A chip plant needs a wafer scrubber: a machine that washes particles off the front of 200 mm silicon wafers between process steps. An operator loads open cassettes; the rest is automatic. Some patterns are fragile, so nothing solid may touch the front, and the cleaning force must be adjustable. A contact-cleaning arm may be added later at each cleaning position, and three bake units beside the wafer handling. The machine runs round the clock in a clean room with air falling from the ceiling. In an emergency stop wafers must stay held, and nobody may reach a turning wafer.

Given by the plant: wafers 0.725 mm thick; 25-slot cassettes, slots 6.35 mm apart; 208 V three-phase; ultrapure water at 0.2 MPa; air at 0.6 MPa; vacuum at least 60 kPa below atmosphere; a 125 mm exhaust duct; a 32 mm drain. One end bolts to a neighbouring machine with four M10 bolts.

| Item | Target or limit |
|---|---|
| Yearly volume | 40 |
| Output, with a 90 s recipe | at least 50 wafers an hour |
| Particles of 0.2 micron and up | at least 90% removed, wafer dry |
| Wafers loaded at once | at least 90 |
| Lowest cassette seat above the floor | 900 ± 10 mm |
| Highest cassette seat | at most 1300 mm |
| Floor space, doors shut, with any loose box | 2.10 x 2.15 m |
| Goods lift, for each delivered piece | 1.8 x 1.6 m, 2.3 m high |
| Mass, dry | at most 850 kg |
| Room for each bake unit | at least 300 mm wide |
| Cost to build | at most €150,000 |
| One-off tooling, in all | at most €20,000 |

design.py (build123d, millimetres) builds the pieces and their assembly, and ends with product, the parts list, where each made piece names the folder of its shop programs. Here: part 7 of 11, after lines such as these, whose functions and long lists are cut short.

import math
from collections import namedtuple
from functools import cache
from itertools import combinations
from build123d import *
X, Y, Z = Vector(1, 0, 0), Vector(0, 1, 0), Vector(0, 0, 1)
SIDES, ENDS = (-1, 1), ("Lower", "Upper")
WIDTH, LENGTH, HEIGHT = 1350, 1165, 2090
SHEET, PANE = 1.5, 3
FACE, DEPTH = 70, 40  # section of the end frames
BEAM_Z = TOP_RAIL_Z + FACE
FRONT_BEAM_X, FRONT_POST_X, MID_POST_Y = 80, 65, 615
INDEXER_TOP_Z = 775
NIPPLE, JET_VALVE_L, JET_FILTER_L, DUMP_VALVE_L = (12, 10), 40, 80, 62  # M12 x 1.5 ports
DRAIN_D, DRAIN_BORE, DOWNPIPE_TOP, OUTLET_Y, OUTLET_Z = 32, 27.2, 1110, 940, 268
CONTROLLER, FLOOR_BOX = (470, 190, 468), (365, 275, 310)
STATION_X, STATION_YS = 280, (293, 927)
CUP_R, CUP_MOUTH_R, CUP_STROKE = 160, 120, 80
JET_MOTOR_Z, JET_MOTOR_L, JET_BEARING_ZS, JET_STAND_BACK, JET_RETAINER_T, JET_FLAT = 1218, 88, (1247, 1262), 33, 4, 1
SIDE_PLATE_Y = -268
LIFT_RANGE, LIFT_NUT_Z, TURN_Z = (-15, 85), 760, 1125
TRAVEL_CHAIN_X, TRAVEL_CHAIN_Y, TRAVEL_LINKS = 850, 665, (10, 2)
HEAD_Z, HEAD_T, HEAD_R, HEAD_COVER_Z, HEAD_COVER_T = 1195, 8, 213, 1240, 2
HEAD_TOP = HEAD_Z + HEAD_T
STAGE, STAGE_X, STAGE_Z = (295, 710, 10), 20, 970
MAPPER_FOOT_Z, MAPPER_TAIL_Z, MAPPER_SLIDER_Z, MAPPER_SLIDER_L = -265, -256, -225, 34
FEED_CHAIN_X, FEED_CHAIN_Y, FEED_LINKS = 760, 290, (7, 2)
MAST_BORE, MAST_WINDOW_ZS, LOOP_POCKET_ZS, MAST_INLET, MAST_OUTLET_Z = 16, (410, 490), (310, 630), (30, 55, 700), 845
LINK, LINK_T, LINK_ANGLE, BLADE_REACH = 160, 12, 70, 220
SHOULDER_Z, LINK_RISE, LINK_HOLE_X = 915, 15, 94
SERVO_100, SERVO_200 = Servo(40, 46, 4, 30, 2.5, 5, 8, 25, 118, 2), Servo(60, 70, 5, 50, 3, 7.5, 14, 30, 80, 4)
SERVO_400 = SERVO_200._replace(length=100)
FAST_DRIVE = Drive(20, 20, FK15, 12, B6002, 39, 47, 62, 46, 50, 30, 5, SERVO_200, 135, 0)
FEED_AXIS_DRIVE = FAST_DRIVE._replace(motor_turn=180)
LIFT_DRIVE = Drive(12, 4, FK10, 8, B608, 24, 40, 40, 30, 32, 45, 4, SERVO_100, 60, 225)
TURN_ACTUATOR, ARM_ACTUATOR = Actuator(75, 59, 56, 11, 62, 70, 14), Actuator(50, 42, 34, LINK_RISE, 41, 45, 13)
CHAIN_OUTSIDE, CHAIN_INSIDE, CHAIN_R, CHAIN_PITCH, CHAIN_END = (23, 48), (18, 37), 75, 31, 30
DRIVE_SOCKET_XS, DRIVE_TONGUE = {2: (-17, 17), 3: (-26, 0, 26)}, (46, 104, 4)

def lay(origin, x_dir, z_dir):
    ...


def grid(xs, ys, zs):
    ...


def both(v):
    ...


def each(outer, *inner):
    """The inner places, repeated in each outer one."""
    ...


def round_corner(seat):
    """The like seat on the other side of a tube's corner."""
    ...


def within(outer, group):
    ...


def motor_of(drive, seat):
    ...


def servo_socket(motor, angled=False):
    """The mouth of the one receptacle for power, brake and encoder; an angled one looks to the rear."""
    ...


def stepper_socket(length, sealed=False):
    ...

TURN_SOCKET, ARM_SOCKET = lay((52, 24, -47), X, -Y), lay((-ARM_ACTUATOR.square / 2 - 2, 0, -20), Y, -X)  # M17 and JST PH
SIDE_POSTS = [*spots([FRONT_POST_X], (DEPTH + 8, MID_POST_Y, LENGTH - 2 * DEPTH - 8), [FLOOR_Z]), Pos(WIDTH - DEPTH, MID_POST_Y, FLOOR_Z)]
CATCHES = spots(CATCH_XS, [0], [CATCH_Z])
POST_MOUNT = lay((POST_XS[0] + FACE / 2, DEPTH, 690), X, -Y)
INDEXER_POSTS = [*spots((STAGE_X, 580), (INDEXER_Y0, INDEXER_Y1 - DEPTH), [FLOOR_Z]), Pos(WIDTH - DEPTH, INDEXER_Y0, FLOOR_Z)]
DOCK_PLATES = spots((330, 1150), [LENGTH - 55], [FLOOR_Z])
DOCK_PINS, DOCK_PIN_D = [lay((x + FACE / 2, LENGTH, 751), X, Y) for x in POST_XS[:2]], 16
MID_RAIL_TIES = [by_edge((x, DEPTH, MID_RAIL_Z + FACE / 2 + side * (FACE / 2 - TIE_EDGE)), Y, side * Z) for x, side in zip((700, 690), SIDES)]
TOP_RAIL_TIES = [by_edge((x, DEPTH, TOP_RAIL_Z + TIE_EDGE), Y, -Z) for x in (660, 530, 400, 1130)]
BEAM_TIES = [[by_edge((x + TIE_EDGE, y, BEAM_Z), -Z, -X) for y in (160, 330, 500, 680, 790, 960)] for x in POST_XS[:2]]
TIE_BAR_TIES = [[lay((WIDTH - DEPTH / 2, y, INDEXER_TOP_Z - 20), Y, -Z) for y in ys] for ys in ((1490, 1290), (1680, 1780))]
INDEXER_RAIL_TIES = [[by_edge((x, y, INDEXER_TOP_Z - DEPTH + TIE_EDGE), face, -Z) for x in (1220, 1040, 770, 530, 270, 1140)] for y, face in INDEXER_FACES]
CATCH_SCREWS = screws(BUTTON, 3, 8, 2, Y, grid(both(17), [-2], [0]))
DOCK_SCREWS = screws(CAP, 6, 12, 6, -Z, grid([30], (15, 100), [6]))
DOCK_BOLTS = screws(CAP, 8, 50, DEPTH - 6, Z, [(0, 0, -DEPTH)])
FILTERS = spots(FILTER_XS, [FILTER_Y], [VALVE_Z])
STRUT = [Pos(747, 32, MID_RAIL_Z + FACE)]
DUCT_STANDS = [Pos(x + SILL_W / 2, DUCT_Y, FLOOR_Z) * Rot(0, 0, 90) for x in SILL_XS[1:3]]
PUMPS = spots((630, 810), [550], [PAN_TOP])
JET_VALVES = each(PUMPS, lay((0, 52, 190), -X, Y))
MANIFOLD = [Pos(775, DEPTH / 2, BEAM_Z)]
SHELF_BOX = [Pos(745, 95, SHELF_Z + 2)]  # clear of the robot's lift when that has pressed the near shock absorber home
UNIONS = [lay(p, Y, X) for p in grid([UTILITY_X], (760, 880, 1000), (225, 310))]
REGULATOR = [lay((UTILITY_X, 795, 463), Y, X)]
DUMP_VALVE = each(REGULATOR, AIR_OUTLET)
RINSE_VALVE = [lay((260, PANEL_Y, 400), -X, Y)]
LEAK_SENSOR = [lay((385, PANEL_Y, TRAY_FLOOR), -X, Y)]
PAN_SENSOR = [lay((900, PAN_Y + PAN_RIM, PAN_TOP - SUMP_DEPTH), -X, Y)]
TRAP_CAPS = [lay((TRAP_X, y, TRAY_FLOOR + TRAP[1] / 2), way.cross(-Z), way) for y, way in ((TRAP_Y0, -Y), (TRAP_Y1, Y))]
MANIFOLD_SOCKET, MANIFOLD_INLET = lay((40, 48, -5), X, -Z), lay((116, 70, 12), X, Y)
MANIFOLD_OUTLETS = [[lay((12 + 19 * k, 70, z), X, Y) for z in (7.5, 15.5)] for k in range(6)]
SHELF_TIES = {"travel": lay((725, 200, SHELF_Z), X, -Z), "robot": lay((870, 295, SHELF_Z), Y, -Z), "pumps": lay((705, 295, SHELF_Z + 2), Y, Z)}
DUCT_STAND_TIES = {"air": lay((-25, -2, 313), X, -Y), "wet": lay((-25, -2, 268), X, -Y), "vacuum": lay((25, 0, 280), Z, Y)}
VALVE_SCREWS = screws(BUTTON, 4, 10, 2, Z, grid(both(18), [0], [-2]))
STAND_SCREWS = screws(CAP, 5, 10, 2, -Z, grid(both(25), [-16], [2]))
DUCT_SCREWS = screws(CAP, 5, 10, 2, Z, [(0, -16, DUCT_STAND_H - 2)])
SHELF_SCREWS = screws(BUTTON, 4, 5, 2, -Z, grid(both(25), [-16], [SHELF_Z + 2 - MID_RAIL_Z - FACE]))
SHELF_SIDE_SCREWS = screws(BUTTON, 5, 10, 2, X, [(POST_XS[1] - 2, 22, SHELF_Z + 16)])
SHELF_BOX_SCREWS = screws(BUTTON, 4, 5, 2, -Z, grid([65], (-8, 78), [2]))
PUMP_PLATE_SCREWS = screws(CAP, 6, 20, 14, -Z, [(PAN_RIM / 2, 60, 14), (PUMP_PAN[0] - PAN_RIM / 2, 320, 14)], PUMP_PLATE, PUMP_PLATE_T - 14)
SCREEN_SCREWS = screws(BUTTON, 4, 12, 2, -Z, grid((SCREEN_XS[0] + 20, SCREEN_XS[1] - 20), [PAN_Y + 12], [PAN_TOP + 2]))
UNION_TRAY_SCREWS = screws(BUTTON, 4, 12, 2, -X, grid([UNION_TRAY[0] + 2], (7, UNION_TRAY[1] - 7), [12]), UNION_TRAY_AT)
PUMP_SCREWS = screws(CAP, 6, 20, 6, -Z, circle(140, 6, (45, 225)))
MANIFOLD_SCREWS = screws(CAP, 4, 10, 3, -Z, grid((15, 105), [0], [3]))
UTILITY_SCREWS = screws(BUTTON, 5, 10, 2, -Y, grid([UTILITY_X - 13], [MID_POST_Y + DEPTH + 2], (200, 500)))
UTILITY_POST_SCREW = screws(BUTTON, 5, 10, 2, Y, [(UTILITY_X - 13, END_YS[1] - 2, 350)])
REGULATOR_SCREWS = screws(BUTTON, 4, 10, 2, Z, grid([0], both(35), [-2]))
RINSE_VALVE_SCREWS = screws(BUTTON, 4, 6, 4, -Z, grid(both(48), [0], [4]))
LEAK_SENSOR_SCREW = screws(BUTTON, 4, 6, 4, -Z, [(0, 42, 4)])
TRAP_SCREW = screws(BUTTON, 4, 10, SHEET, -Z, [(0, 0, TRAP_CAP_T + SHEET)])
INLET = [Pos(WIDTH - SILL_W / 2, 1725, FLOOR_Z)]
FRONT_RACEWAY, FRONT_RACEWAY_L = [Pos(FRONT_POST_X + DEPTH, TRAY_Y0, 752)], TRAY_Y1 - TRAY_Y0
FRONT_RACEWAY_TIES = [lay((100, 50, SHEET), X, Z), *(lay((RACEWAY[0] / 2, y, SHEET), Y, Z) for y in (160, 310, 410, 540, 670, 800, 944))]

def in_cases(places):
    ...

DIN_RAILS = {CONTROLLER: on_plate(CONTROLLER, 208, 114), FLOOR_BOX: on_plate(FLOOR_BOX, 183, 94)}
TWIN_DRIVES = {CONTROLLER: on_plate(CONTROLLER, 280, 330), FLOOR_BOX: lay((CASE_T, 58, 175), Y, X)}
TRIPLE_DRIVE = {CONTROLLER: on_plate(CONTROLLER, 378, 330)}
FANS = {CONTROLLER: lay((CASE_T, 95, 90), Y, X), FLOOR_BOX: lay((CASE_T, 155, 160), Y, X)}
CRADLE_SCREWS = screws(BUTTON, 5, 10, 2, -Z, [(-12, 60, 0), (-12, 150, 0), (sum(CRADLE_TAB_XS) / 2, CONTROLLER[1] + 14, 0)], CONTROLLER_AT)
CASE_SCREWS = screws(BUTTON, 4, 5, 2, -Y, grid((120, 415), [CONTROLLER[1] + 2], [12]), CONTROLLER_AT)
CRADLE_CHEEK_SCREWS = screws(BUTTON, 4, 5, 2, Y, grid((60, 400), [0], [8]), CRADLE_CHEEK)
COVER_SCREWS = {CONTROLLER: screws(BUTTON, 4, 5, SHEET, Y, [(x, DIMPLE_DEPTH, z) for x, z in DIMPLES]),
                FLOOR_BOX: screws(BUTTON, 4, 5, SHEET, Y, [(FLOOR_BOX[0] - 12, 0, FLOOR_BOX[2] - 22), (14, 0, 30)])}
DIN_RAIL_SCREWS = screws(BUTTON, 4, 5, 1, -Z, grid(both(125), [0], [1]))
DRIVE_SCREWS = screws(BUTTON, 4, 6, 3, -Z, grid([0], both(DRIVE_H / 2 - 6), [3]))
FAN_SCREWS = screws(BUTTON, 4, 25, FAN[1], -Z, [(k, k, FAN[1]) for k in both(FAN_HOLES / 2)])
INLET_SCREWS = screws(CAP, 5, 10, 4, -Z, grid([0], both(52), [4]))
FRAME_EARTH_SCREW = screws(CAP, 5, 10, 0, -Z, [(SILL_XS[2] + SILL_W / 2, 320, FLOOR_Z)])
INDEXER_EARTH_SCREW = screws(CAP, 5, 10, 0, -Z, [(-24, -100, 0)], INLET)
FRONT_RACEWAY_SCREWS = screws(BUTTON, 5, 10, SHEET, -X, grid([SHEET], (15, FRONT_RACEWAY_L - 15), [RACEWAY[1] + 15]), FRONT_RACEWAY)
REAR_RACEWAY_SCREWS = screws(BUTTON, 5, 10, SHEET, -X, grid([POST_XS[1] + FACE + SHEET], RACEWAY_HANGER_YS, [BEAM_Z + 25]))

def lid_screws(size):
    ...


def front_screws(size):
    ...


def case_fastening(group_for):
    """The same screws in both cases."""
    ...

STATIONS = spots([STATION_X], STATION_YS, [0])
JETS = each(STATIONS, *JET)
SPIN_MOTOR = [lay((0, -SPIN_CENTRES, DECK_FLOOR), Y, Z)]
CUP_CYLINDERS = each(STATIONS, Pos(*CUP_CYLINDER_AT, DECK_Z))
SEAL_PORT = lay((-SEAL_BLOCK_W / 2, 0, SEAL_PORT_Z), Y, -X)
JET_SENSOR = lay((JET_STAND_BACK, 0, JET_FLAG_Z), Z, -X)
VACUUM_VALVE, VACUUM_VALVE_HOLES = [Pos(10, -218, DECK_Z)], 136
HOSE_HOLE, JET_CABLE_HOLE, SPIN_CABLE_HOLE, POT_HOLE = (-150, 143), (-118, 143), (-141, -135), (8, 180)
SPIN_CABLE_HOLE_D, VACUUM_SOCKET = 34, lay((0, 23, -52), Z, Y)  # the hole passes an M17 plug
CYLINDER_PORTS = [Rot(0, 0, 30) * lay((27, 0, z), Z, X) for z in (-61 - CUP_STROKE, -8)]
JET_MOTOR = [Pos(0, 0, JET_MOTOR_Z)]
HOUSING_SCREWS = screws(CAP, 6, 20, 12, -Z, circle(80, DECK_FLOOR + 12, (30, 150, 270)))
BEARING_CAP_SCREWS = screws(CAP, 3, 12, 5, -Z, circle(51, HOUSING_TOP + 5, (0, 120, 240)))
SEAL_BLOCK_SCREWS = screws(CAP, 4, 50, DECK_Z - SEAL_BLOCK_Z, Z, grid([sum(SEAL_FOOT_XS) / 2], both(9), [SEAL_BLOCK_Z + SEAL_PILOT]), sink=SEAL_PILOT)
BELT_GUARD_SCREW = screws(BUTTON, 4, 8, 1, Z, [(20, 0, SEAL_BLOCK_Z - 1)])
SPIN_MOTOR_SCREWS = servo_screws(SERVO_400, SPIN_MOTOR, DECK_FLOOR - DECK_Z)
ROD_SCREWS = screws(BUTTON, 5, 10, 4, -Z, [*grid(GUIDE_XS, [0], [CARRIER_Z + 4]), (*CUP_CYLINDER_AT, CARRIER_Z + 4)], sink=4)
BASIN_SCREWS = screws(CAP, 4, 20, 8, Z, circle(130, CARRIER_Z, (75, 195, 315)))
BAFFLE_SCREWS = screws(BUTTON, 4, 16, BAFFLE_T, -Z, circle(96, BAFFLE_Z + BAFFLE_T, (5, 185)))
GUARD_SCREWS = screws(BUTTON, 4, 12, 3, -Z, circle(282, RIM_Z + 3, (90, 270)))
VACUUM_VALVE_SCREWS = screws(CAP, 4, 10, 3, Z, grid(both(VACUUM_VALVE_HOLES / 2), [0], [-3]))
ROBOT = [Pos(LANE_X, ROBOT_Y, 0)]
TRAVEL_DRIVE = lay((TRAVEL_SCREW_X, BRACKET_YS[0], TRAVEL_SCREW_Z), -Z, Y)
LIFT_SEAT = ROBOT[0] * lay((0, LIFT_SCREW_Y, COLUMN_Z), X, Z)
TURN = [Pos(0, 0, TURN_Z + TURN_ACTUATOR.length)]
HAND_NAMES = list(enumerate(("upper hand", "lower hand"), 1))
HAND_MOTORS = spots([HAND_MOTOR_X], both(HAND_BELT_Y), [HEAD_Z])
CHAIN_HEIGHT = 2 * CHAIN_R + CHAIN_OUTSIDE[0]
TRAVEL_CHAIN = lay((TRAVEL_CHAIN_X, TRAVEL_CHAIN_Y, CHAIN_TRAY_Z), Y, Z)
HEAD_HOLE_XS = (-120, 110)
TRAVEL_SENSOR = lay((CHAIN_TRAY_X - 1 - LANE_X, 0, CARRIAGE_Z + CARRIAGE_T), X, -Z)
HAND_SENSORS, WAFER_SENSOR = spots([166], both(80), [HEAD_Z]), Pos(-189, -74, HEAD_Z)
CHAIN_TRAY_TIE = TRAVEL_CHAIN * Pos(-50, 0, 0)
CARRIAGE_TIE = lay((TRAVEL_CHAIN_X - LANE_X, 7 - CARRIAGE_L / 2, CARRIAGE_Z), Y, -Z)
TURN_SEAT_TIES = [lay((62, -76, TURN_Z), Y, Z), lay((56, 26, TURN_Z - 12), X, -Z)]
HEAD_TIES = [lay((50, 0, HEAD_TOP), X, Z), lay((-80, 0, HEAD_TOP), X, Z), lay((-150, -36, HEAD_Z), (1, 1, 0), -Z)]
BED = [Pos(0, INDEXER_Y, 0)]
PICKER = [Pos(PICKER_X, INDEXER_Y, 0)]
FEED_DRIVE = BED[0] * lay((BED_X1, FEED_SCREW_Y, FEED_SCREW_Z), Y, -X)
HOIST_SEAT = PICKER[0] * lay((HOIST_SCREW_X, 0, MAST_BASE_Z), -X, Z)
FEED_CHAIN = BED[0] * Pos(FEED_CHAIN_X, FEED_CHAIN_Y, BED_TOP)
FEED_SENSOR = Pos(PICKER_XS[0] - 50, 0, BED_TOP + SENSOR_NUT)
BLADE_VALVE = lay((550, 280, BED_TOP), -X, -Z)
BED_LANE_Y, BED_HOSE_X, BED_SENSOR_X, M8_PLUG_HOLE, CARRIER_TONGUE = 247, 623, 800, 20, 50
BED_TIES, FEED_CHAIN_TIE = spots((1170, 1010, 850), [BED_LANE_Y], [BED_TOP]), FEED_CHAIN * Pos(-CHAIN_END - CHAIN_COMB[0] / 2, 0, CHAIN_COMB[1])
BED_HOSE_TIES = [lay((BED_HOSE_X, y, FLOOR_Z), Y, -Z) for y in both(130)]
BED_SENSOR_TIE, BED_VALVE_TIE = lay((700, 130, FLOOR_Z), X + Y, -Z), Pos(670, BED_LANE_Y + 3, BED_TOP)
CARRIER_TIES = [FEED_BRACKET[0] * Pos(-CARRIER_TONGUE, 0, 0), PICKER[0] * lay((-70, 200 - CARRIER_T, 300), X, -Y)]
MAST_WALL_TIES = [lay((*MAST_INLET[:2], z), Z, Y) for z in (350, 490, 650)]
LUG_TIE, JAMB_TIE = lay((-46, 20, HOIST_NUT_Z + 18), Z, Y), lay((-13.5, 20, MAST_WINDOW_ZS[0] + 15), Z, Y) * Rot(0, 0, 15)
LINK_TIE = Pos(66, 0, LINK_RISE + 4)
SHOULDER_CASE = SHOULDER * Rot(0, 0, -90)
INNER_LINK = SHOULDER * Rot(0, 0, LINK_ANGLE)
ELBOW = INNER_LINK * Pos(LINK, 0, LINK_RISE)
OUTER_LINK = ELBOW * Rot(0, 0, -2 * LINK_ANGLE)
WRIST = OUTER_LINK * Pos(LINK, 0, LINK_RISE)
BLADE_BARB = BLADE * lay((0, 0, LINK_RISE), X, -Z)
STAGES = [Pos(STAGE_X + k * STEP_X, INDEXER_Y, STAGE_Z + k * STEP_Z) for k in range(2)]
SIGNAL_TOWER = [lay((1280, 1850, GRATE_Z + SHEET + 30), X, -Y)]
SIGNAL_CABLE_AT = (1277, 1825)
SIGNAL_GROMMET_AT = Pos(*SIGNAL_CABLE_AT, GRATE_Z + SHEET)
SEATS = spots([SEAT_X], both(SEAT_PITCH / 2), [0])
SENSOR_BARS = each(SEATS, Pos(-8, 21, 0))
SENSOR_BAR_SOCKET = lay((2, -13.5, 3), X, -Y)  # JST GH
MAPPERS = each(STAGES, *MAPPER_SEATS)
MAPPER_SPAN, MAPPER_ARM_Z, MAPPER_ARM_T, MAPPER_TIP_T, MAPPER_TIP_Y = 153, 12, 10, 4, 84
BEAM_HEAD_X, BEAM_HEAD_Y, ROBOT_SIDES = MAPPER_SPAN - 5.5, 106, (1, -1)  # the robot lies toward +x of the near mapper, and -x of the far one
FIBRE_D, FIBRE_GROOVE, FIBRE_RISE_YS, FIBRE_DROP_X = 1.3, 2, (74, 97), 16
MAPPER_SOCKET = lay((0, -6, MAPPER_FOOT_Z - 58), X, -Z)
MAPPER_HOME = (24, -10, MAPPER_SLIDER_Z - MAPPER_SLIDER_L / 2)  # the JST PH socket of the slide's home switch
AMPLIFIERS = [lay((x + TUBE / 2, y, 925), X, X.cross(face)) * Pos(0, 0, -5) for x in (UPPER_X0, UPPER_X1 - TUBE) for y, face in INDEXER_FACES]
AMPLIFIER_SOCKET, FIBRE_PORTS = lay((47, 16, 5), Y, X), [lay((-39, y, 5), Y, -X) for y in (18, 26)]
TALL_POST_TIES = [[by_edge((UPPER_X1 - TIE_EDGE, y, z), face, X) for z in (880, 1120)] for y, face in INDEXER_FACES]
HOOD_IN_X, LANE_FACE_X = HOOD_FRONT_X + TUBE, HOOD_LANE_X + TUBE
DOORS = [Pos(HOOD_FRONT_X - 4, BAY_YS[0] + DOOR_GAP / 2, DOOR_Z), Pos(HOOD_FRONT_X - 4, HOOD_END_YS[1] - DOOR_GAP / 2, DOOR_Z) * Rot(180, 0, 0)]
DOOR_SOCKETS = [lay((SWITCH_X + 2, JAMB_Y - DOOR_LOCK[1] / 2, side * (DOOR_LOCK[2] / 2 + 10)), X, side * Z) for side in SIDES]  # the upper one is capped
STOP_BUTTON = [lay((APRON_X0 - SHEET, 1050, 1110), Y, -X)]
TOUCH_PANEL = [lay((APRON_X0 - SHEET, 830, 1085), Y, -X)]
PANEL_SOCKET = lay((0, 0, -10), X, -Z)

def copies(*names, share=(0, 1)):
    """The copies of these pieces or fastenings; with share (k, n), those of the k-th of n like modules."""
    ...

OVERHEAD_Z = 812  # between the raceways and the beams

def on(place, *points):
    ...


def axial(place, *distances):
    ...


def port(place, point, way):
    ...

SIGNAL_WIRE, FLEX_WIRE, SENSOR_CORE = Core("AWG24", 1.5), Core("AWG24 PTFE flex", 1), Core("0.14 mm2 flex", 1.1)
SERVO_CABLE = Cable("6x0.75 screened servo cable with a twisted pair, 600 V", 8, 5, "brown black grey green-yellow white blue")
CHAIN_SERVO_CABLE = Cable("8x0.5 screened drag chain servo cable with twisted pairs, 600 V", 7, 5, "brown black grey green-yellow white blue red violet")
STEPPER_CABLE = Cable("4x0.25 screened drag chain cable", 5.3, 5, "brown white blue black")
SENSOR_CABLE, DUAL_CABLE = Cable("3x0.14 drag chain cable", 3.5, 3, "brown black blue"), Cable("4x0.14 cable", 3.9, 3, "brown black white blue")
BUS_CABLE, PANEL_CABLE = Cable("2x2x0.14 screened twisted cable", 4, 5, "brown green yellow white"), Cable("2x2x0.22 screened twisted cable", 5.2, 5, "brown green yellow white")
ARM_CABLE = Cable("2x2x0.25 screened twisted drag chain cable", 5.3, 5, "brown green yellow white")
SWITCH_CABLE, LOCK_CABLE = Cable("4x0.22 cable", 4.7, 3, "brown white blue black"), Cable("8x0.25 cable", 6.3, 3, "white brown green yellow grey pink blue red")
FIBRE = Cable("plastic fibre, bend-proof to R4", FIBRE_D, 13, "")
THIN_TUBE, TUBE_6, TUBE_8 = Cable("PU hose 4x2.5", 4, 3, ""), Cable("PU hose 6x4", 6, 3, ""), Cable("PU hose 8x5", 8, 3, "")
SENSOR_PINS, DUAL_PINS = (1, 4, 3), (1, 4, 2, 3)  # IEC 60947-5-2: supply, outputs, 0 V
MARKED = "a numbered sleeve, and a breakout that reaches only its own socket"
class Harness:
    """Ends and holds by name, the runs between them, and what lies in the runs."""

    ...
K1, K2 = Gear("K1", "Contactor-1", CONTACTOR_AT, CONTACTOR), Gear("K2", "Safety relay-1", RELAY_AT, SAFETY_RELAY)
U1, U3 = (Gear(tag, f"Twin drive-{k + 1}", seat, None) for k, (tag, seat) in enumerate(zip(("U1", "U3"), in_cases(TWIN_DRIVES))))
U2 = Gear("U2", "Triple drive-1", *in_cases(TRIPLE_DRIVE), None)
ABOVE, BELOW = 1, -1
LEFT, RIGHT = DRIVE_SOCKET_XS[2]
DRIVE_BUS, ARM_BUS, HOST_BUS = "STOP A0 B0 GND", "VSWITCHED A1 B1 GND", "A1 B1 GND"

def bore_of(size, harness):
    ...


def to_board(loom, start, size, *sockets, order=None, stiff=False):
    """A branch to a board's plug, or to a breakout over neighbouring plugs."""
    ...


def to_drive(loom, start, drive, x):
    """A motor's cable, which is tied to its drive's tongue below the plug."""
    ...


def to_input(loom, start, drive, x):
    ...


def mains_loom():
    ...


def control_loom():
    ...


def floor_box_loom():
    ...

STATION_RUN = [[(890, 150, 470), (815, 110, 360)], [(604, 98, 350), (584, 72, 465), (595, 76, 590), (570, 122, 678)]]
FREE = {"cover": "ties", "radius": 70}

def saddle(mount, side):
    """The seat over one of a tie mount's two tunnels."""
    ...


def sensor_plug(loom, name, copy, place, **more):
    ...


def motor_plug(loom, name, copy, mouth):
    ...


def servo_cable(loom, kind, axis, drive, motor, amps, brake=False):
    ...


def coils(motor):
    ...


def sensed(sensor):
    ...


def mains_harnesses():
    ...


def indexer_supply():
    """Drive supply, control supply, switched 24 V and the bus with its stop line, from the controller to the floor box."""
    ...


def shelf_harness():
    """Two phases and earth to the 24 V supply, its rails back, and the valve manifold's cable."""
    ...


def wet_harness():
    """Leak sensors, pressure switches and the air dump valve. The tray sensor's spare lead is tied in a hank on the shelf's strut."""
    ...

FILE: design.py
def station_harness():
    """Up the open end and along the front raceway, to both stations, the door locks, the touch panel and the stop button."""
    loom, size = Harness("Stations", "Cup sensor-2"), CONTROLLER
    entry, fork = loom.entry(size), loom.fork((350, 108, 695), X)
    ties = [loom.tie("Front raceway-1", FRONT_RACEWAY[0] * seat) for seat in FRONT_RACEWAY_TIES]
    loom.run(entry, *STATION_RUN[0], loom.tie("Lane mid rail-1", MID_RAIL_TIES[0]), *STATION_RUN[1], loom.tie("Tie mount-5", saddle(POST_MOUNT, -1)), fork, (262, 110, 768), *ties, **FREE)
    sensors = to_board(loom, entry, size, *(f"sensor {k}" for k in (5, 6, 7, 8)))
    motors, valves = to_board(loom, entry, size, "motor 1", "motor 2"), to_board(loom, entry, size, "vacuum 1", "vacuum 2")
    lane, floor = loom.aims[ties[1]].at.X - STATION_X, loom.aims[ties[1]].at.Z + 9
    for k, (station, jet, barrel) in enumerate(zip(STATIONS, JETS, CUP_CYLINDERS)):
        n, before, beyond = k + 1, ties[5 * k], ties[2 + 5 * k]
        mouth = station * SPIN_MOTOR[0] * servo_socket(SERVO_400)
        spin = motor_plug(loom, f"spin {n}", f"Spin motor case-{n}", mouth)
        loom.run(before, *on(station, (*SPIN_CABLE_HOLE, floor) if k else (-135, -180, floor), (*SPIN_CABLE_HOLE, 860), (*SPIN_CABLE_HOLE, mouth.position.Z)), spin)
        servo_cable(loom, SERVO_CABLE, f"SPIN{n}", to_drive(loom, entry, U1, DRIVE_SOCKET_XS[2][k]), spin, 2.6)
        mouth = station * VACUUM_VALVE[0] * VACUUM_SOCKET
        valve = loom.end(f"chuck valve {n}", copies("Chuck valve")[k], "M8 4", mouth, DUAL_PINS, keyed=MARKED)
        loom.run(*([before, *on(station, (lane, -170, floor), (lane + 15, -150, OVERHEAD_Z))] if k else [fork]), *on(mouth, (0, 50, 50), (0, 0, 50)), valve)
        loom.cable(DUAL_CABLE, valves[k], valve, f"+24V LOAD{14 + k} SENSOR{12 + k} GND", 0.1)
        cup = loom.end(f"cup sensor {n}", f"Cup sensor-{n}", "lead", barrel * lay((-16.5, 0, -80 - CUP_STROKE / 2), X, -Z))
        loom.run(beyond, *on(station, (lane, 100, floor), (lane + 10, 115, OVERHEAD_Z), (-65, 115, OVERHEAD_Z), (-55, 90, 770), (-16.5, 85, 770)), cup)
        loom.cable(DUAL_CABLE._replace(colours="brown black blue white"), sensors[2 * k + 1], cup, f"{sensed(6 + 2 * k)} SENSOR{14 + k}")
        low, high = (loom.tie(f"Jet stand-{n}", jet * lay((JET_STAND_BACK - 5.5, -23, z), Z, -Y)) for z in (990, 1110))
        loom.run(beyond, *on(station, (lane + 8, 122, floor), (JET_CABLE_HOLE[0], 126, 850), (*JET_CABLE_HOLE, 900)), low, cover="ties")
        motor = loom.end(f"jet motor {n}", f"Jet motor case-{n}", "M8 4", jet * JET_MOTOR[0] * stepper_socket(JET_MOTOR_L, True), keyed=MARKED)
        home = sensor_plug(loom, f"jet home {n}", copies("Jet sensor")[k], jet * JET_SENSOR, exit=-Z)
        loom.run(low, motor)
        loom.run(low, high, home)
        loom.cable(STEPPER_CABLE, motors[k], motor, coils(n), 1.2)
        loom.cable(SENSOR_CABLE, sensors[2 * k], home, sensed(5 + 2 * k))
        # The door locks' cables rise between the decks and behind the middle posts
        lock = loom.end(f"door lock {n}", f"Door switch-{n}", "M12 8", DOORS[k] * DOOR_SOCKETS[k], keyed=MARKED, after=copies("Door switch screw")[-1])
        tie = loom.tie("Side plate-2", station * lay((-170, SIDE_PLATE_Y, 1101), Z, -Y)) if k else loom.tie("Jet stand-1", jet * lay((JET_STAND_BACK - 5.5, 23, 1100), Z, Y))
        (x, y, _), up = loom.aims[tie].at, loom.aims[lock].at
        sill = [(HOOD_IN_X + 5, y - 5, 1200), (HOOD_IN_X + 5, y - 4, 1250), (HOOD_IN_X + 4, y + 4, 1275)] if k else [(x, y + 4, 1130), (HOOD_IN_X + 5, y + 6, 1170), (HOOD_IN_X + 5, y - 9, 1240)]
        jamb = loom.stick(f"Front middle post-{n}", lay((up.X + 1, up.Y - 13 * SIDES[k], 1320), Z, SIDES[k] * Y), after=copies("Door switch screw")[-1])
        loom.run(ties[3 + k], (STATION_X + lane, (508, 635)[k], floor), (x, (508, 635)[k], 960), tie, *sill, jamb, lock)
        relay = loom.clamp(K2, ABOVE, *range(1, 9), tier=2 + k)
        loom.run(entry, (1090, 150, 385), loom.aims[relay].at + 52 * Z, relay)
        loom.cable(LOCK_CABLE, relay, lock, " ".join(f"DOOR{n}_{core}" for core in ("24V", "IN1", "0V", "OUT1", "SHUT", "IN2", "OUT2", "LOCK")), [0.2, 0.02, 0.2])
    beam = [loom.stick("Front beam-1", lay((FRONT_BEAM_X, y, BEAM_Z + 50), Z, -X)) for y in (915, 1050)]
    panel = loom.end("touch panel", "Touch panel-1", "M12 4", TOUCH_PANEL[0] * PANEL_SOCKET, (1, 2, 4, 3))
    loom.run(ties[6], (135, 900, floor), (125, 925, OVERHEAD_Z), (74, 915, OVERHEAD_Z), beam[0], (40, 830, 990), (40, 830, TOUCH_PANEL[0].position.Z), panel)
    loom.cable(PANEL_CABLE, *to_board(loom, entry, size, "panel"), panel, "+24V A1 B1 GND", [0.5, 0.02, 0.02, 0.5])
    button = loom.end("stop button", "Stop button-1", "ferrule", STOP_BUTTON[0] * lay((0, 0, -45), X, -Z), pitch=5)
    relay = loom.clamp(K2, ABOVE, 1, 2, 3, 4, tier=1)
    loom.run(ties[7], (135, 1030, floor), (125, 1045, OVERHEAD_Z), (75, 1050, OVERHEAD_Z), beam[1], (45, 1050, 990), (45, 1050, STOP_BUTTON[0].position.Z), button)
    loom.run(entry, (1090, 160, 375), loom.aims[relay].at + Vector(0, -4, 42), relay)
    loom.cable(SWITCH_CABLE, relay, button, "S11 S12 S21 S22")
    yield loom


def air_harness():
    """From the union through regulator and dump valve to the manifold, and from its valves to what they work."""
    loom = Harness("Air", "Cup sensor-2")

    def fitting(name, copy, place, *mouth):
        return loom.end(name, copy, "fitting", port(place, *mouth) if mouth else place)

    def outlet(valve, tier, hold, *corners):
        mouth = MANIFOLD[0] * MANIFOLD_OUTLETS[valve][tier]
        end = fitting(f"valve {valve + 1}{'AB'[tier]}", "Valve manifold-1", mouth)
        loom.run(end, *axial(mouth, 30), *corners, hold)
        return end

    union, regulator = fitting("union", "Bulkhead union-2", UNIONS[1], (0, 0, -30), -Z), fitting("regulator", "Air regulator-1", REGULATOR[0], (-12, 12, 0), -Z)
    loom.link(TUBE_8, "", 0, union, *axial(UNIONS[1], -112), *on(REGULATOR[0], (-12, 12, -112)), regulator, radius=60)
    beam = [loom.tie("Inner beam-2", seat) for seat in BEAM_TIES[1][3::-1]]
    loom.link(TUBE_6, "", 0, fitting("dump valve", "Dump valve-1", DUMP_VALVE[0], (0, 0, DUMP_VALVE_L), Z), (1050, 875, 475), (952.5, 875, 475),
              loom.tie("Duct stand-2", DUCT_STANDS[1] * DUCT_STAND_TIES["air"]), (952.5, 765, 475), (922, 730, 831), *beam, fitting("supply", "Valve manifold-1", MANIFOLD[0] * MANIFOLD_INLET))
    fork, rail = loom.fork((745, 120, 846), X), [loom.tie("Top rail-1", seat) for seat in TOP_RAIL_TIES[:-1]]
    post = loom.tie("Side post-1", SIDE_POSTS[0] * lay((DEPTH, 32, 423), Z, X))
    loom.run(fork, (700, 120, 846), (715, 50, 775), *rail, (350, 55, 775), (320, 130, 740), (230, 135, 648), (150, 108, 630), post, cover="ties")
    for k, valve in enumerate(FILTERS):
        pilot = fitting(f"water valve {k + 1}", f"Water valve-{k + 1}", valve, (0, -20, 48), -Y)
        loom.run(post, (112, 80, 540), *on(valve, (0, -65, 48)), pilot)
        loom.cable(TUBE_6, outlet(k, 1, fork), pilot)
    for tier, x in enumerate(both(19)):
        pilot = fitting(f"rinse valve {tier + 1}", "Rinse valve-1", RINSE_VALVE[0], (x, 52, 34), Y)
        loom.run(rail[2], (372, 48, 775), (372, 150, 745), (385, 254, 480), *on(RINSE_VALVE[0], (x, 80, 34)), pilot)
        loom.cable(THIN_TUBE, outlet(3, tier, fork), pilot)
    shelf = loom.tie("Shelf-1", SHELF_TIES["pumps"])
    loom.run(fork, (705, 120, 846), (705, 140, 646), shelf, cover="ties")
    for k, (pump, valve) in enumerate(zip(PUMPS, JET_VALVES)):
        inlet = fitting(f"pump {k + 1}", f"Jet pump-{k + 1}", pump, (0, -80, 82), -Y)
        loom.run(shelf, (705, 345, 646), *on(pump, (-65 * SIDES[k], -120, 82), (0, -120, 82)), inlet)
        loom.cable(THIN_TUBE, outlet(2 * k, 0, fork), inlet)
        loom.link(THIN_TUBE, "", 0, fitting(f"pump {k + 1} pilot", f"Jet pump-{k + 1}", pump, (16, -72, 82), X), *on(pump, (65, -72, 82), (50, -40, 285)),
                  *on(valve, (0, 95, JET_VALVE_L / 2)), fitting(f"jet valve {k + 1}", f"Jet valve-{k + 1}", valve, (0, 68, JET_VALVE_L / 2), Y), radius=25)
    beam = [loom.tie("Inner beam-1", seat) for seat in BEAM_TIES[0]]
    loom.run(rail[1], (465, 50, 778), (460, 100, 829), *beam, cover="ties")
    for k, barrel in enumerate(CUP_CYLINDERS):
        for tier, mouth in enumerate(each([barrel], *CYLINDER_PORTS)):
            inlet = fitting(f"cup {k + 1} {('up', 'down')[tier]}", f"Cup cylinder barrel-{k + 1}", mouth)
            loom.run(beam[1 + 4 * k], (460, barrel.position.Y + 75, 825), (420, barrel.position.Y + 75, 825), *axial(mouth, 50), inlet)
            loom.cable(THIN_TUBE, outlet(4 + k, tier, fork), inlet)
    yield loom


def vacuum_port(loom, name, copy, valve, side):
    return loom.end(name, copy, "fitting", port(valve, (50 * side, 0, -52), side * X))


def vacuum_harness():
    """Along the drain pipe to the chuck valves, with a branch under the indexer's bed to the blade valve."""
    loom = Harness("Vacuum", "Cup sensor-2")
    unions = [loom.end(f"union {k + 1}", f"Bulkhead union-{n}", "fitting", port(UNIONS[n - 1], (0, 0, -30), -Z)) for k, n in enumerate((4, 6))]
    branch = loom.joint("Y-piece", "splice", UNIONS[5] * Pos(0, 0, -80))
    pipe = [loom.tie("Drain outlet-1", Pos(x, OUTLET_Y, OUTLET_Z + DRAIN_D / 2)) for x in (1120, 910, 700, 550)]
    beam = [loom.tie("Inner beam-1", round_corner(seat)) for seat in BEAM_TIES[0][::-1]]
    loom.run(unions[0], pipe[0])
    loom.run(unions[1], branch, pipe[0])
    loom.run(*pipe, (472, 940, 290), (472, 880, 360), loom.tie("Duct stand-1", DUCT_STANDS[0] * DUCT_STAND_TIES["vacuum"]), (470, 945, 515), (444, 1010, 847), *beam, cover="ties")
    loom.cable(TUBE_6, unions[1], branch)
    for k, (station, source, tie) in enumerate(zip(STATIONS, (unions[0], branch), (beam[-1], beam[1]))):
        valve = station * VACUUM_VALVE[0]
        inlet, outlet = (vacuum_port(loom, f"chuck valve {k + 1} {name}", copies("Chuck valve")[k], valve, side) for name, side in (("in", 1), ("out", -1)))
        loom.run(tie, *on(valve, (150, 0, -52)), inlet)
        loom.cable(TUBE_6, source, inlet)
        seal = loom.end(f"seal {k + 1}", copies("Seal barb")[k], "fitting", station * SEAL_PORT * Pos(0, 0, 10))
        loom.link(THIN_TUBE, "", 0, outlet, *on(valve, (-90, 0, -52)), *axial(station * SEAL_PORT, 55), seal, radius=35)
    inlet = vacuum_port(loom, "blade valve in", copies("Blade valve")[0], BED[0] * BLADE_VALVE, 1)
    post, under = loom.tie("Indexer post-3", INDEXER_POSTS[2] * lay((DEPTH, DEPTH / 2, 90), Z, X)), [loom.tie("Bed-1", BED[0] * seat) for seat in BED_HOSE_TIES]
    loom.run(pipe[2], *grid([BED_HOSE_X], (OUTLET_Y, 1190), [295]), post, (BED_HOSE_X, 1190, 210), (BED_HOSE_X, 1240, 200), (BED_HOSE_X, 1300, 140), *under,
             *on(BED[0], *grid([BED_HOSE_X], [BED_LANE_Y], (138, 202)), (450, BED_LANE_Y - 12, 202), (450, 280, 229)), inlet)
    loom.cable(TUBE_6, branch, inlet)
    yield loom


# ---- Harnesses of the two robots and the cassette stages

def through_chain(loom, fixed, moving, chain, links):
    turn = links[0] * CHAIN_PITCH + CHAIN_R
    loom.run(fixed, *on(chain, *grid([turn], [0], [CHAIN_HEIGHT / 2 + z for z in both(CHAIN_R)])), moving, chain=True, radius=CHAIN_R)


def robot_harnesses():
    """Through the travel chain to the carriage, in a loop to the lift, and as loose wires through the hollow turn actuator to the head."""
    size, robot, after = CONTROLLER, ROBOT[0], copies("Lane screw")[-1]
    loom = Harness("Travel", after)
    entry, mouth = loom.entry(size), motor_of(FAST_DRIVE, TRAVEL_DRIVE) * servo_socket(SERVO_200, True)
    motor = motor_plug(loom, "travel", "Travel motor case-1", mouth)
    loom.run(entry, (890, 145, 533), (810, 200, 634), loom.tie("Shelf-1", SHELF_TIES["travel"]), (640, 200, 635), (552, 185, 760), *axial(mouth, 105), motor)
    servo_cable(loom, SERVO_CABLE, "TRAVEL", to_drive(loom, entry, U2, DRIVE_SOCKET_XS[3][0]), motor, 1.6)
    yield loom

    loom, pair = Harness("Robot", after), robot * lay((80, -14, TURN_Z + 6), X, -Y)
    entry, tray = loom.entry(size), loom.tie("Chain tray-1", CHAIN_TRAY_TIE)
    mouth, ear = loom.tie("Carriage-1", robot * CARRIAGE_TIE), loom.tie("Turn seat-1", robot * TURN_SEAT_TIES[0])
    loom.run(entry, (900, 169, 533), (870, 205, 631), loom.tie("Shelf-1", SHELF_TIES["robot"]), (870, 380, 631), (850, 530, 852), tray, cover="ties")
    through_chain(loom, tray, mouth, TRAVEL_CHAIN, TRAVEL_LINKS)
    loom.run(mouth, *on(robot, (130, -215, 1009), (62, -215, 1133)), ear, cover="braid", radius=68)
    lift_socket = motor_of(LIFT_DRIVE, LIFT_SEAT) * servo_socket(SERVO_100, True)
    lift, turn = motor_plug(loom, "lift", "Lift motor case-1", lift_socket), motor_plug(loom, "turn", "Turn actuator case-1", robot * TURN[0] * TURN_SOCKET)
    home = sensor_plug(loom, "travel home", copies("Travel sensor")[0], robot * TRAVEL_SENSOR)
    head = loom.end("head", "Turn seat-1", "Micro-Fit 2x9", pair, mates="Head.robot")
    loom.run(mouth, *on(robot, (130, -135, 1008), (110, -135, 925)), *axial(lift_socket, 100), lift)
    loom.run(mouth, *on(robot, (132, -110, 1009), (160, -105, 1090)), *axial(robot * TRAVEL_SENSOR, -68), home)
    loom.run(ear, turn)
    loom.run(ear, head)
    servo_cable(loom, CHAIN_SERVO_CABLE, "LIFT", to_drive(loom, entry, U2, DRIVE_SOCKET_XS[3][1]), lift, 0.9, brake=True)
    servo_cable(loom, CHAIN_SERVO_CABLE, "TURN", to_drive(loom, entry, U2, DRIVE_SOCKET_XS[3][2]), turn, 0.6)
    loom.cable(SENSOR_CABLE, to_input(loom, entry, U2, DRIVE_SOCKET_XS[3][0]), home, "U2_24V TRAVEL_HOME U2_0V")
    plugs = to_board(loom, entry, size, "motor 3", "motor 4") + to_board(loom, entry, size, "sensor 9", "sensor 10", "sensor 11")
    circuits = [(coils(3 + k), range(1 + 4 * k, 5 + 4 * k), 1) for k in range(2)] + [(sensed(9 + k), range(10 + 3 * k, 13 + 3 * k), 0.02) for k in range(3)]
    for plug, (nets, pins, amps) in zip(plugs, circuits):
        loom.cable(STEPPER_CABLE if "COIL" in nets else SENSOR_CABLE, plug, loom.using(head, *pins), nets, amps)
    yield loom

    loom, (near, far) = Harness("Head", "Wafer sensor-1"), HEAD_HOLE_XS
    plug = loom.end("robot", "Turn seat-1", "Micro-Fit 2x9", pair * Rot(180, 0, 0), mates="Robot.head", fitted_in_place=True)
    seat = loom.tie("Turn seat-1", robot * TURN_SEAT_TIES[1])
    rear, front, under = (loom.tie("Head plate-1", robot * place) for place in HEAD_TIES)
    loom.run(plug, *on(robot, (80, 58, TURN_Z + 6), (88, 58, TURN_Z - 22), (88, 26, TURN_Z - 16)), seat,
             *on(robot, (25, 26, TURN_Z - 18), (0, 30, TURN_Z - 30), (0, 0, TURN_Z - 30), (0, 0, HEAD_TOP + 14), (22, 0, HEAD_TOP + 14)), rear, cover="braid")
    fork = loom.fork(on(robot, (far, 0, HEAD_Z - 8))[0], Z)
    loom.run(rear, *on(robot, (far - 25, 0, HEAD_TOP + 9), (far, 0, HEAD_TOP + 9)), fork, dressed=True, cover="braid")
    motors = [loom.end(f"{hand} motor", f"Hand motor case-{n}", "JST PH 6", robot * HAND_MOTORS[n - 1] * stepper_socket(34), (1, 3, 4, 6), keyed=MARKED) for n, hand in HAND_NAMES]
    homes = [sensor_plug(loom, f"{hand} home", copies("Hand sensor")[n - 1], robot * HAND_SENSORS[n - 1]) for n, hand in HAND_NAMES]
    wafer = sensor_plug(loom, "wafer", "Wafer sensor-1", robot * WAFER_SENSOR)
    for motor, home in zip(motors, homes):
        loom.run(fork, *on(robot, (far, 0, HEAD_Z - 28)), motor, dressed=True, cover="sleeve")
        loom.run(fork, *on(robot, (far + 10, 0, HEAD_Z - 20)), loom.aims[home].at + Vector(-16, 0, 25), loom.aims[home].at + Vector(-16, 0, -8), loom.aims[home].at - 8 * Z, home, dressed=True, cover="sleeve")
    loom.run(rear, *on(robot, (70, 0, HEAD_TOP + 3), (70, -13, HEAD_TOP + 3), (-40, -13, HEAD_TOP + 3)), front, *on(robot, (near, 0, HEAD_TOP + 4), (near, 0, HEAD_Z - 6)), under,
             loom.aims[wafer].at + Vector(14, 14, 40), loom.aims[wafer].at + Vector(14, 14, -8), loom.aims[wafer].at - 8 * Z, wafer, dressed=True, cover="sleeve")
    for end, (nets, pins, amps) in zip([*motors, *homes, wafer], circuits):
        loom.wire(FLEX_WIRE, loom.using(plug, *pins), end, nets, amps)
    yield loom


def picker_harnesses():
    """Along the bed, through the feed chain to the saddle, in a hanging loop inside the mast's cover, and through the arm's hollow shafts."""
    size, bed, picker, after = FLOOR_BOX, BED[0], PICKER[0], copies("Blade screw")[-1]
    loom = Harness("Feed", after)
    entry, mouth = loom.entry(size), motor_of(FEED_AXIS_DRIVE, FEED_DRIVE) * servo_socket(SERVO_200)
    motor = motor_plug(loom, "feed", "Feed motor case-1", mouth)
    loom.run(entry, *on(bore_of(size, loom.name), (0, 0, 70), (122, 0, 110)), *axial(mouth, 106), motor)
    servo_cable(loom, SERVO_CABLE, "FEED", to_drive(loom, entry, U3, LEFT), motor, 1.6)
    yield loom

    loom, pair, union = Harness("Picker", copies("Feed bracket screw")[-1]), picker * lay((20, 61, 420), X, -Z), picker * lay((38, 59, 420), X, -Z)
    entry, lane = loom.entry(size), [loom.tie("Bed-1", bed * seat) for seat in BED_TIES]
    fixed, wall = loom.tie("Feed chain-1", FEED_CHAIN_TIE), loom.tie("Mast wall-1", picker * MAST_WALL_TIES[0])
    tongue, carrier = (loom.tie("Chain carrier-1", seat) for seat in CARRIER_TIES)
    loom.run(entry, *axial(bore_of(size, loom.name), 60), *on(bed, (1320, BED_LANE_Y, 266), (1245, BED_LANE_Y, 185)), *lane,
             *on(bed, (790, BED_LANE_Y, 185), (745, 236, 268), (655, 245, 275), (655, FEED_CHAIN_Y, 189)), fixed, cover="ties")
    through_chain(loom, fixed, tongue, FEED_CHAIN, FEED_LINKS)
    loom.run(tongue, *on(picker, (-175, FEED_CHAIN_Y, 332), (-175, 190, 300)), carrier, *on(picker, (30, 190, 296), (30, 62, 292)), wall, cover="spiral")
    home = sensor_plug(loom, "feed home", copies("Feed sensor")[0], bed * FEED_SENSOR)
    loom.run(lane[-1], *on(bed, *grid([BED_SENSOR_X], [BED_LANE_Y], (190, 140))), loom.tie("Bed-1", bed * BED_SENSOR_TIE), *on(bed * FEED_SENSOR, (40, 40, -66), (0, 0, -66)), home)
    loom.cable(SENSOR_CABLE, to_input(loom, entry, U3, LEFT), home, "U3_24V FEED_HOME U3_0V")
    mouth = bed * BLADE_VALVE * VACUUM_SOCKET
    valve = loom.end("blade valve", copies("Blade valve")[0], "M8 4", mouth, DUAL_PINS, keyed=MARKED, row=X, exit=Z)
    loom.run(lane[-1], loom.tie("Bed-1", bed * BED_VALVE_TIE), *on(bed, (640, BED_LANE_Y + 5, 180), (610, 275, 275)), loom.aims[valve].at + 45 * Z, valve)
    loom.cable(DUAL_CABLE, *to_board(loom, entry, size, "vacuum 1"), valve, "+24V LOAD14 SENSOR12 GND", 0.1)
    mouth = motor_of(LIFT_DRIVE, HOIST_SEAT) * servo_socket(SERVO_100, True)
    hoist = motor_plug(loom, "hoist", "Hoist motor case-1", mouth)
    loom.run(carrier, *on(picker, (-15, 190, 300), (-10, 156, 487)), *axial(mouth, 99), hoist)
    servo_cable(loom, CHAIN_SERVO_CABLE, "HOIST", to_drive(loom, entry, U3, RIGHT), hoist, 0.9, brake=True)
    arm = loom.end("arm", "Mast wall-1", "Micro-Fit 2x6", pair, mates="Arm.picker")
    tube = loom.end("arm tube", "Mast wall-1", "fitting", union, mates="Arm.picker tube")
    outlet = vacuum_port(loom, "blade valve out", copies("Blade valve")[0], bed * BLADE_VALVE, -1)
    for a, b in ((outlet, fixed), (wall, arm), (wall, tube)):
        loom.run(a, b)
    loom.cable(THIN_TUBE, outlet, tube)
    for k, plug in enumerate(to_board(loom, entry, size, "bus 3", "bus 4", "bus 5", stiff=True)):
        loom.cable(ARM_CABLE, plug, loom.using(arm, *range(4 * k + 1, 4 * k + 5)), ARM_BUS, [0.6, 0.02, 0.02, 0.6])
    yield loom

    # It is tied in before the mast's cover goes on, and threaded through the arm as that is built
    loom, late = Harness("Arm", copies("Mast wall screw")[-1]), {"after": after}
    plug = loom.end("picker", "Mast wall-1", "Micro-Fit 2x6", pair * Rot(180, 0, 0), mates="Picker.arm", **late)
    tube = loom.end("picker tube", "Mast wall-1", "fitting", union * Rot(180, 0, 0), mates="Picker.arm tube", **late)
    low, high = (loom.tie("Mast wall-1", picker * seat) for seat in MAST_WALL_TIES[1:])
    inside = loom.tie("Mast wall-1", picker * MAST_WALL_TIES[2] * lay((0, 0, -8), X, -Z) * Rot(0, 0, -12))
    lug, jamb = (loom.tie("Mast-1", picker * seat) for seat in (LUG_TIE, JAMB_TIE))
    x, y, z = MAST_INLET
    loom.run(plug, low)
    loom.run(tube, low)
    loom.run(low, high, *on(picker, (x, y + 16, z - 20), (x, y + 16, z + 1), (x, y - 24, z + 1), (x, y - 24, z - 20)), inside, cover="braid")
    loom.run(inside, *on(picker, (12, 41, 560), (12, 40, 303), (-48, 27, 303)), lug, jamb, cover="braid", radius=30)
    cases = [picker * case for case in (SHOULDER_CASE, ELBOW, WRIST)]
    joints = [loom.end(name.lower(), f"{name} case-1", "JST PH 4", case * ARM_SOCKET, keyed=MARKED, fitted_in_place=True, **late) for name, case in zip(("Shoulder", "Elbow", "Wrist"), cases)]
    hold, under = jamb, on(picker, (-3, 23.5, 448), (0, 0, 478))
    loom.run(jamb, under[0], *on(picker, (0, 5.5, 478), (0, 5.5, MAST_OUTLET_Z), (0, 32, MAST_OUTLET_Z)), *axial(cases[0] * ARM_SOCKET, 9), joints[0], dressed=True, cover="sleeve")
    for name, link, joint in zip(("Inner", "Outer"), (picker * INNER_LINK, picker * OUTER_LINK), joints[1:]):
        tie = loom.tie(f"{name} link-1", link * LINK_TIE, **late)
        loom.run(hold, *under, *on(link, (0, 0, LINK_RISE + 52), (48, 0, LINK_RISE + 7.5)), tie, cover="braid", radius=24)
        loom.run(tie, *on(link, (LINK_HOLE_X, 0, LINK_RISE + 8), (LINK_HOLE_X, 0, -5)), joint, cover="sleeve")
        hold, under = tie, on(link, (LINK_HOLE_X, 0, LINK_RISE + 10), *grid((LINK_HOLE_X, LINK), [0], [LINK_RISE - ARM_ACTUATOR.length - 33]))
    blade = loom.end("blade", copies("Blade barb")[0], "fitting", picker * BLADE_BARB * Pos(0, 0, 10), **late)
    loom.run(hold, *under, blade, radius=30)
    loom.cable(THIN_TUBE, tube, blade)
    for k, joint in enumerate(joints):
        loom.wire(FLEX_WIRE, loom.using(plug, *range(4 * k + 1, 4 * k + 5)), joint, ARM_BUS, 0.6)
    yield loom

def stage_harnesses():
    """One along each of the indexer's rails, to the mapper slides, fibre amplifiers and sensor bars of that side. The far one also feeds the signal tower."""
    size, pair, lamps = FLOOR_BOX, lay((WIDTH - DEPTH - 5, SIGNAL_CABLE_AT[1] - 50, INDEXER_TOP_Z - 10), Z, -Y), "+24V LOAD11 LOAD12 LOAD13"
    for k, (name, side) in enumerate(zip(("Near stages", "Far stages"), SIDES)):
        loom = Harness(name, copies("Stage screw")[-1])
        entry, rail = loom.entry(size), [loom.tie(f"Indexer rail-{k + 1}", seat) for seat in INDEXER_RAIL_TIES[k][:-1]]
        bar = [loom.tie("Indexer tie-2", seat) for seat in TIE_BAR_TIES[k]]
        _, y, z = axial(INDEXER_RAIL_TIES[k][0], 7)[0]
        turn = axial(bore_of(size, name), 60)[0]
        loom.run(entry, turn, (WIDTH - DEPTH / 2, turn.Y + 20 * side, z), *bar, (WIDTH - DEPTH / 2, y - 22 * side, z), *rail, cover="ties")
        motors = to_board(loom, entry, size, f"motor {2 * k + 1}", f"motor {2 * k + 2}", stiff=True)
        first = 5 * k + 1
        inputs = to_board(loom, entry, size, *(f"sensor {first + n}" for n in range(5)))
        inputs.append(to_input(loom, entry, U3, RIGHT) if k else to_board(loom, entry, size, "sensor 11")[0])
        nets = [*(sensed(first + n) for n in range(5)), "U3_24V MAPPER4_HOME U3_0V" if k else sensed(11)]
        for n, (stage, tie) in enumerate(zip(STAGES, (rail[4], rail[3]))):
            m, mapper, level = 2 * n + k + 1, MAPPERS[2 * n + k], ENDS[n].lower()
            motor = loom.end(f"{level} mapper", f"Mapper slide-{m}", "M8 4", mapper * MAPPER_SOCKET, keyed=MARKED)
            home = loom.end(f"{level} home", f"Mapper slide-{m}", "JST PH 3", mapper * lay(MAPPER_HOME, Y, -Z), keyed=MARKED)
            amplifier = loom.end(f"{level} amplifier", f"Fibre amplifier-{m}", "M8 4", AMPLIFIERS[m - 1] * AMPLIFIER_SOCKET, SENSOR_PINS, keyed=MARKED)
            seat = loom.end(f"{level} seat", f"Sensor bar-{m}", "JST GH 3", stage * SENSOR_BARS[k] * SENSOR_BAR_SOCKET)
            foot = loom.tie(f"Mapper slide-{m}", mapper * lay((14, MAPPER_HOME[1], MAPPER_FOOT_Z - 38), Z, X))
            plug, tail, socket = (loom.aims[end].at for end in (motor, foot, amplifier))
            place = stage * SEATS[k]
            edge, middle = (loom.stick(f"Stage plate-{n + 1}", place * lay((*at, -STAGE[2]), way, -Z)) for at, way in (((100, 100 * side), Y), ((55, -6), X)))
            strip, corner = loom.joint(f"{level} seat jacket", "strip", place * lay((30, -6, -STAGE[2] - 2), Y, -X)), loom.aims[edge].at
            loom.run(edge, (corner.X, loom.aims[middle].at.Y, corner.Z), middle, strip)
            loom.link(SENSOR_CORE, nets[3 * n + 1], 0.02, strip, *on(place, (-6, -6, -STAGE[2] - 3), (-6, -6, 3)), seat, cover="twisted")
            loom.run(rail[3 - n], (socket.X + 18, y, z), socket + 18 * X, amplifier)
            if n:
                post = [loom.tie(f"Tall stage post-{3 + k}", round_corner(seat)) for seat in TALL_POST_TIES[k]]
                up = loom.aims[post[0]].at + 2 * X
                loom.run(tie, (plug.X, y, z), motor)
                loom.run(tie, (tail.X, y, z), foot, home)
                loom.run(rail[2], (660, y, z), (645, y, 810), (up.X, up.Y, 850), *post, (up.X, up.Y, 1155), (up.X, y - 15 * side, 1190), corner + 45 * side * Y, edge)
            else:
                loom.run(tie, (plug.X + 75, y, z), plug + Vector(75, 0, -38), plug - 38 * Z, motor)
                loom.run(tie, (plug.X + 62, y, z), (plug.X + 62, tail.Y + 9 * side, tail.Z - 55), tail + Vector(0, 9 * side, -55), foot, home)
                loom.run(tie, (235, y, z), (corner.X, y - 6 * side, corner.Z), edge)
            loom.cable(STEPPER_CABLE, motors[n], motor, coils(2 * k + n + 1), 0.7)
            for i, end in enumerate((amplifier, strip, home), 3 * n):
                loom.cable(SENSOR_CABLE, inputs[i], end, nets[i])
        if k:
            tower = loom.end("tower", "Indexer tie-2", "Micro-Fit 2x2", pair, mates="Signal tower.stages")
            loom.run(bar[0], tower)
            loom.cable(SWITCH_CABLE, *to_board(loom, entry, size, "lamps"), tower, lamps, [0.13])
        yield loom
    loom = Harness("Signal tower", copies("Stage screw")[-1])
    plug = loom.end("stages", "Indexer tie-2", "Micro-Fit 2x2", pair * Rot(180, 0, 0), mates="Far stages.tower", fitted_in_place=True)
    tower = loom.end("tower", "Signal tower-1", "lead", lay((*SIGNAL_CABLE_AT, SIGNAL_TOWER[0].position.Z - 10.6), X, -Z))
    loom.link(SWITCH_CABLE, lamps, [0.13], plug, *axial(pair, -50), loom.grommet("Signal grommet-1", SIGNAL_GROMMET_AT * Pos(0, 0, -SHEET / 2)), tower)
    yield loom


def mapper_fibres():
    """From the beam heads along the arm's groove and down the post, and in a hanging loop to the amplifier."""
    z, foot, bend, late = MAPPER_ARM_Z + FIBRE_GROOVE / 2, MAPPER_TAIL_Z + 7, 18.5, {"after": copies("Stage screw")[-1]}
    for k, (mapper, amplifier, robot_side) in enumerate(zip(MAPPERS, AMPLIFIERS, 2 * ROBOT_SIDES)):
        loom = Harness(f"Mapper {k + 1}", copies("Beam head screw")[2 * k + 1])
        for n, (side, socket) in enumerate(zip((-robot_side, robot_side), each([amplifier], *FIBRE_PORTS[::-1]))):
            x, drop, role = side * BEAM_HEAD_X, side * FIBRE_DROP_X, ("sender", "receiver")[n]
            head = loom.end(role, f"Beam head-{2 * k + n + 1}", "lead", mapper * lay((x, BEAM_HEAD_Y - 10, z if n else z + 5), X, -Y))
            groove = [loom.hold("glue", *on(mapper, at), (mapper * Pos(way)).position - mapper.position, by="glue", on=copies("Either mapper arm")[k])
                      for at, way in (((x, 70, z), Y), ((x, bend + 1, z), Y), ((x - side * (bend + 1), 0, z), X), ((drop + side * (bend + 1), 0, z), X))]
            post = [loom.hold("glue", *on(mapper, (drop, 0, level)), Z, by="glue", on=f"Mapper post-{k + 1}", **late) for level in (-24, foot / 2)]
            tail = loom.tie(f"Mapper post-{k + 1}", mapper * lay((side * 15, 2.5, foot), Z, side * X), **late)
            end = loom.end(f"amplifier {role}", f"Fibre amplifier-{k + 1}", "fitting", socket, **late)
            low, turn = on(mapper, (drop, 28, (-320, -455)[k // 2]))[0], axial(socket, 35)[0]
            loom.run(head, groove[0], groove[1], *on(mapper, (x, 0, z)), *groove[2:], *on(mapper, (drop, 0, z)), *post, tail, radius=bend)
            loom.run(tail, low, (turn.X, low.Y, low.Z), turn, end, radius=32)
            loom.cable(FIBRE, head, end)
        yield loom


HARNESSES = (mains_loom, control_loom, floor_box_loom, mains_harnesses, indexer_supply, shelf_harness, wet_harness, station_harness,
             air_harness, vacuum_harness, robot_harnesses, picker_harnesses, stage_harnesses, mapper_fibres)


# ---- Fastenings

FASTENINGS = {
    "Dock screw": within(DOCK_PLATES, DOCK_SCREWS),
    "Dock bolt": within(DOCK_PINS, DOCK_BOLTS),
    "Catch screw": within(CATCHES, CATCH_SCREWS),
    "Valve screw": within(FILTERS, VALVE_SCREWS),
    "Pump plate screw": PUMP_PLATE_SCREWS,
    "Pump screw": within(PUMPS, PUMP_SCREWS),
    "Screen screw": SCREEN_SCREWS,
    "Pan sensor screw": within(PAN_SENSOR, LEAK_SENSOR_SCREW),
    "Union tray screw": UNION_TRAY_SCREWS,
    "Duct stand screw": within(DUCT_STANDS, STAND_SCREWS),
    "Duct screw": within(DUCT_STANDS, DUCT_SCREWS),
    "Regulator screw": within(REGULATOR, REGULATOR_SCREWS),
    "Utility plate screw": UTILITY_SCREWS,
    "Utility post screw": UTILITY_POST_SCREW,
    "Strut screw": within(STRUT, STAND_SCREWS),
    "Shelf screw": within(STRUT, SHELF_SCREWS),
    "Shelf side screw": SHELF_SIDE_SCREWS,
    "Power supply screw": within(SHELF_BOX, SHELF_BOX_SCREWS),
    "Manifold screw": within(MANIFOLD, MANIFOLD_SCREWS),
    "Rinse valve screw": within(RINSE_VALVE, RINSE_VALVE_SCREWS),
    "Leak sensor screw": within(LEAK_SENSOR, LEAK_SENSOR_SCREW),
    "Trap screw": within(TRAP_CAPS[1:], TRAP_SCREW),
    "Inlet screw": within(INLET, INLET_SCREWS),
    "Frame earth screw": FRAME_EARTH_SCREW,
    "Indexer earth screw": INDEXER_EARTH_SCREW,
    "Front raceway screw": FRONT_RACEWAY_SCREWS,
    "Rear raceway screw": REAR_RACEWAY_SCREWS,
    "Cradle cheek screw": CRADLE_CHEEK_SCREWS,
    "Case screw": CASE_SCREWS,
    "Cradle screw": CRADLE_SCREWS,
    "Top-hat rail screw": within(in_cases(DIN_RAILS), DIN_RAIL_SCREWS),
    "Twin drive screw": within(in_cases(TWIN_DRIVES), DRIVE_SCREWS),
    "Triple drive screw": within(in_cases(TRIPLE_DRIVE), DRIVE_SCREWS),
    "Fan screw": within(in_cases(FANS), FAN_SCREWS),
    "Case front screw": case_fastening(front_screws),
    "Case side screw": case_fastening(COVER_SCREWS.get),
    "Case lid screw": case_fastening(lid_screws),
    "Housing screw": within(STATIONS, HOUSING_SCREWS),
    "Bearing cap screw": within(STATIONS, BEARING_CAP_SCREWS),
    "Spin motor screw": within(STATIONS, SPIN_MOTOR_SCREWS),
    "Seal block screw": within(STATIONS, SEAL_BLOCK_SCREWS),
    "Belt guard screw": within(STATIONS, BELT_GUARD_SCREW),
    "Vacuum valve screw": within(each(STATIONS, *VACUUM_VALVE), VACUUM_VALVE_SCREWS),
    "Cup rod screw": within(STATIONS, ROD_SCREWS),
    "Basin screw": within(STATIONS, BASIN_SCREWS),
    "Baffle screw": within(STATIONS, BAFFLE_SCREWS),
    "Splash guard screw": within(STATIONS, GUARD_SCREWS),
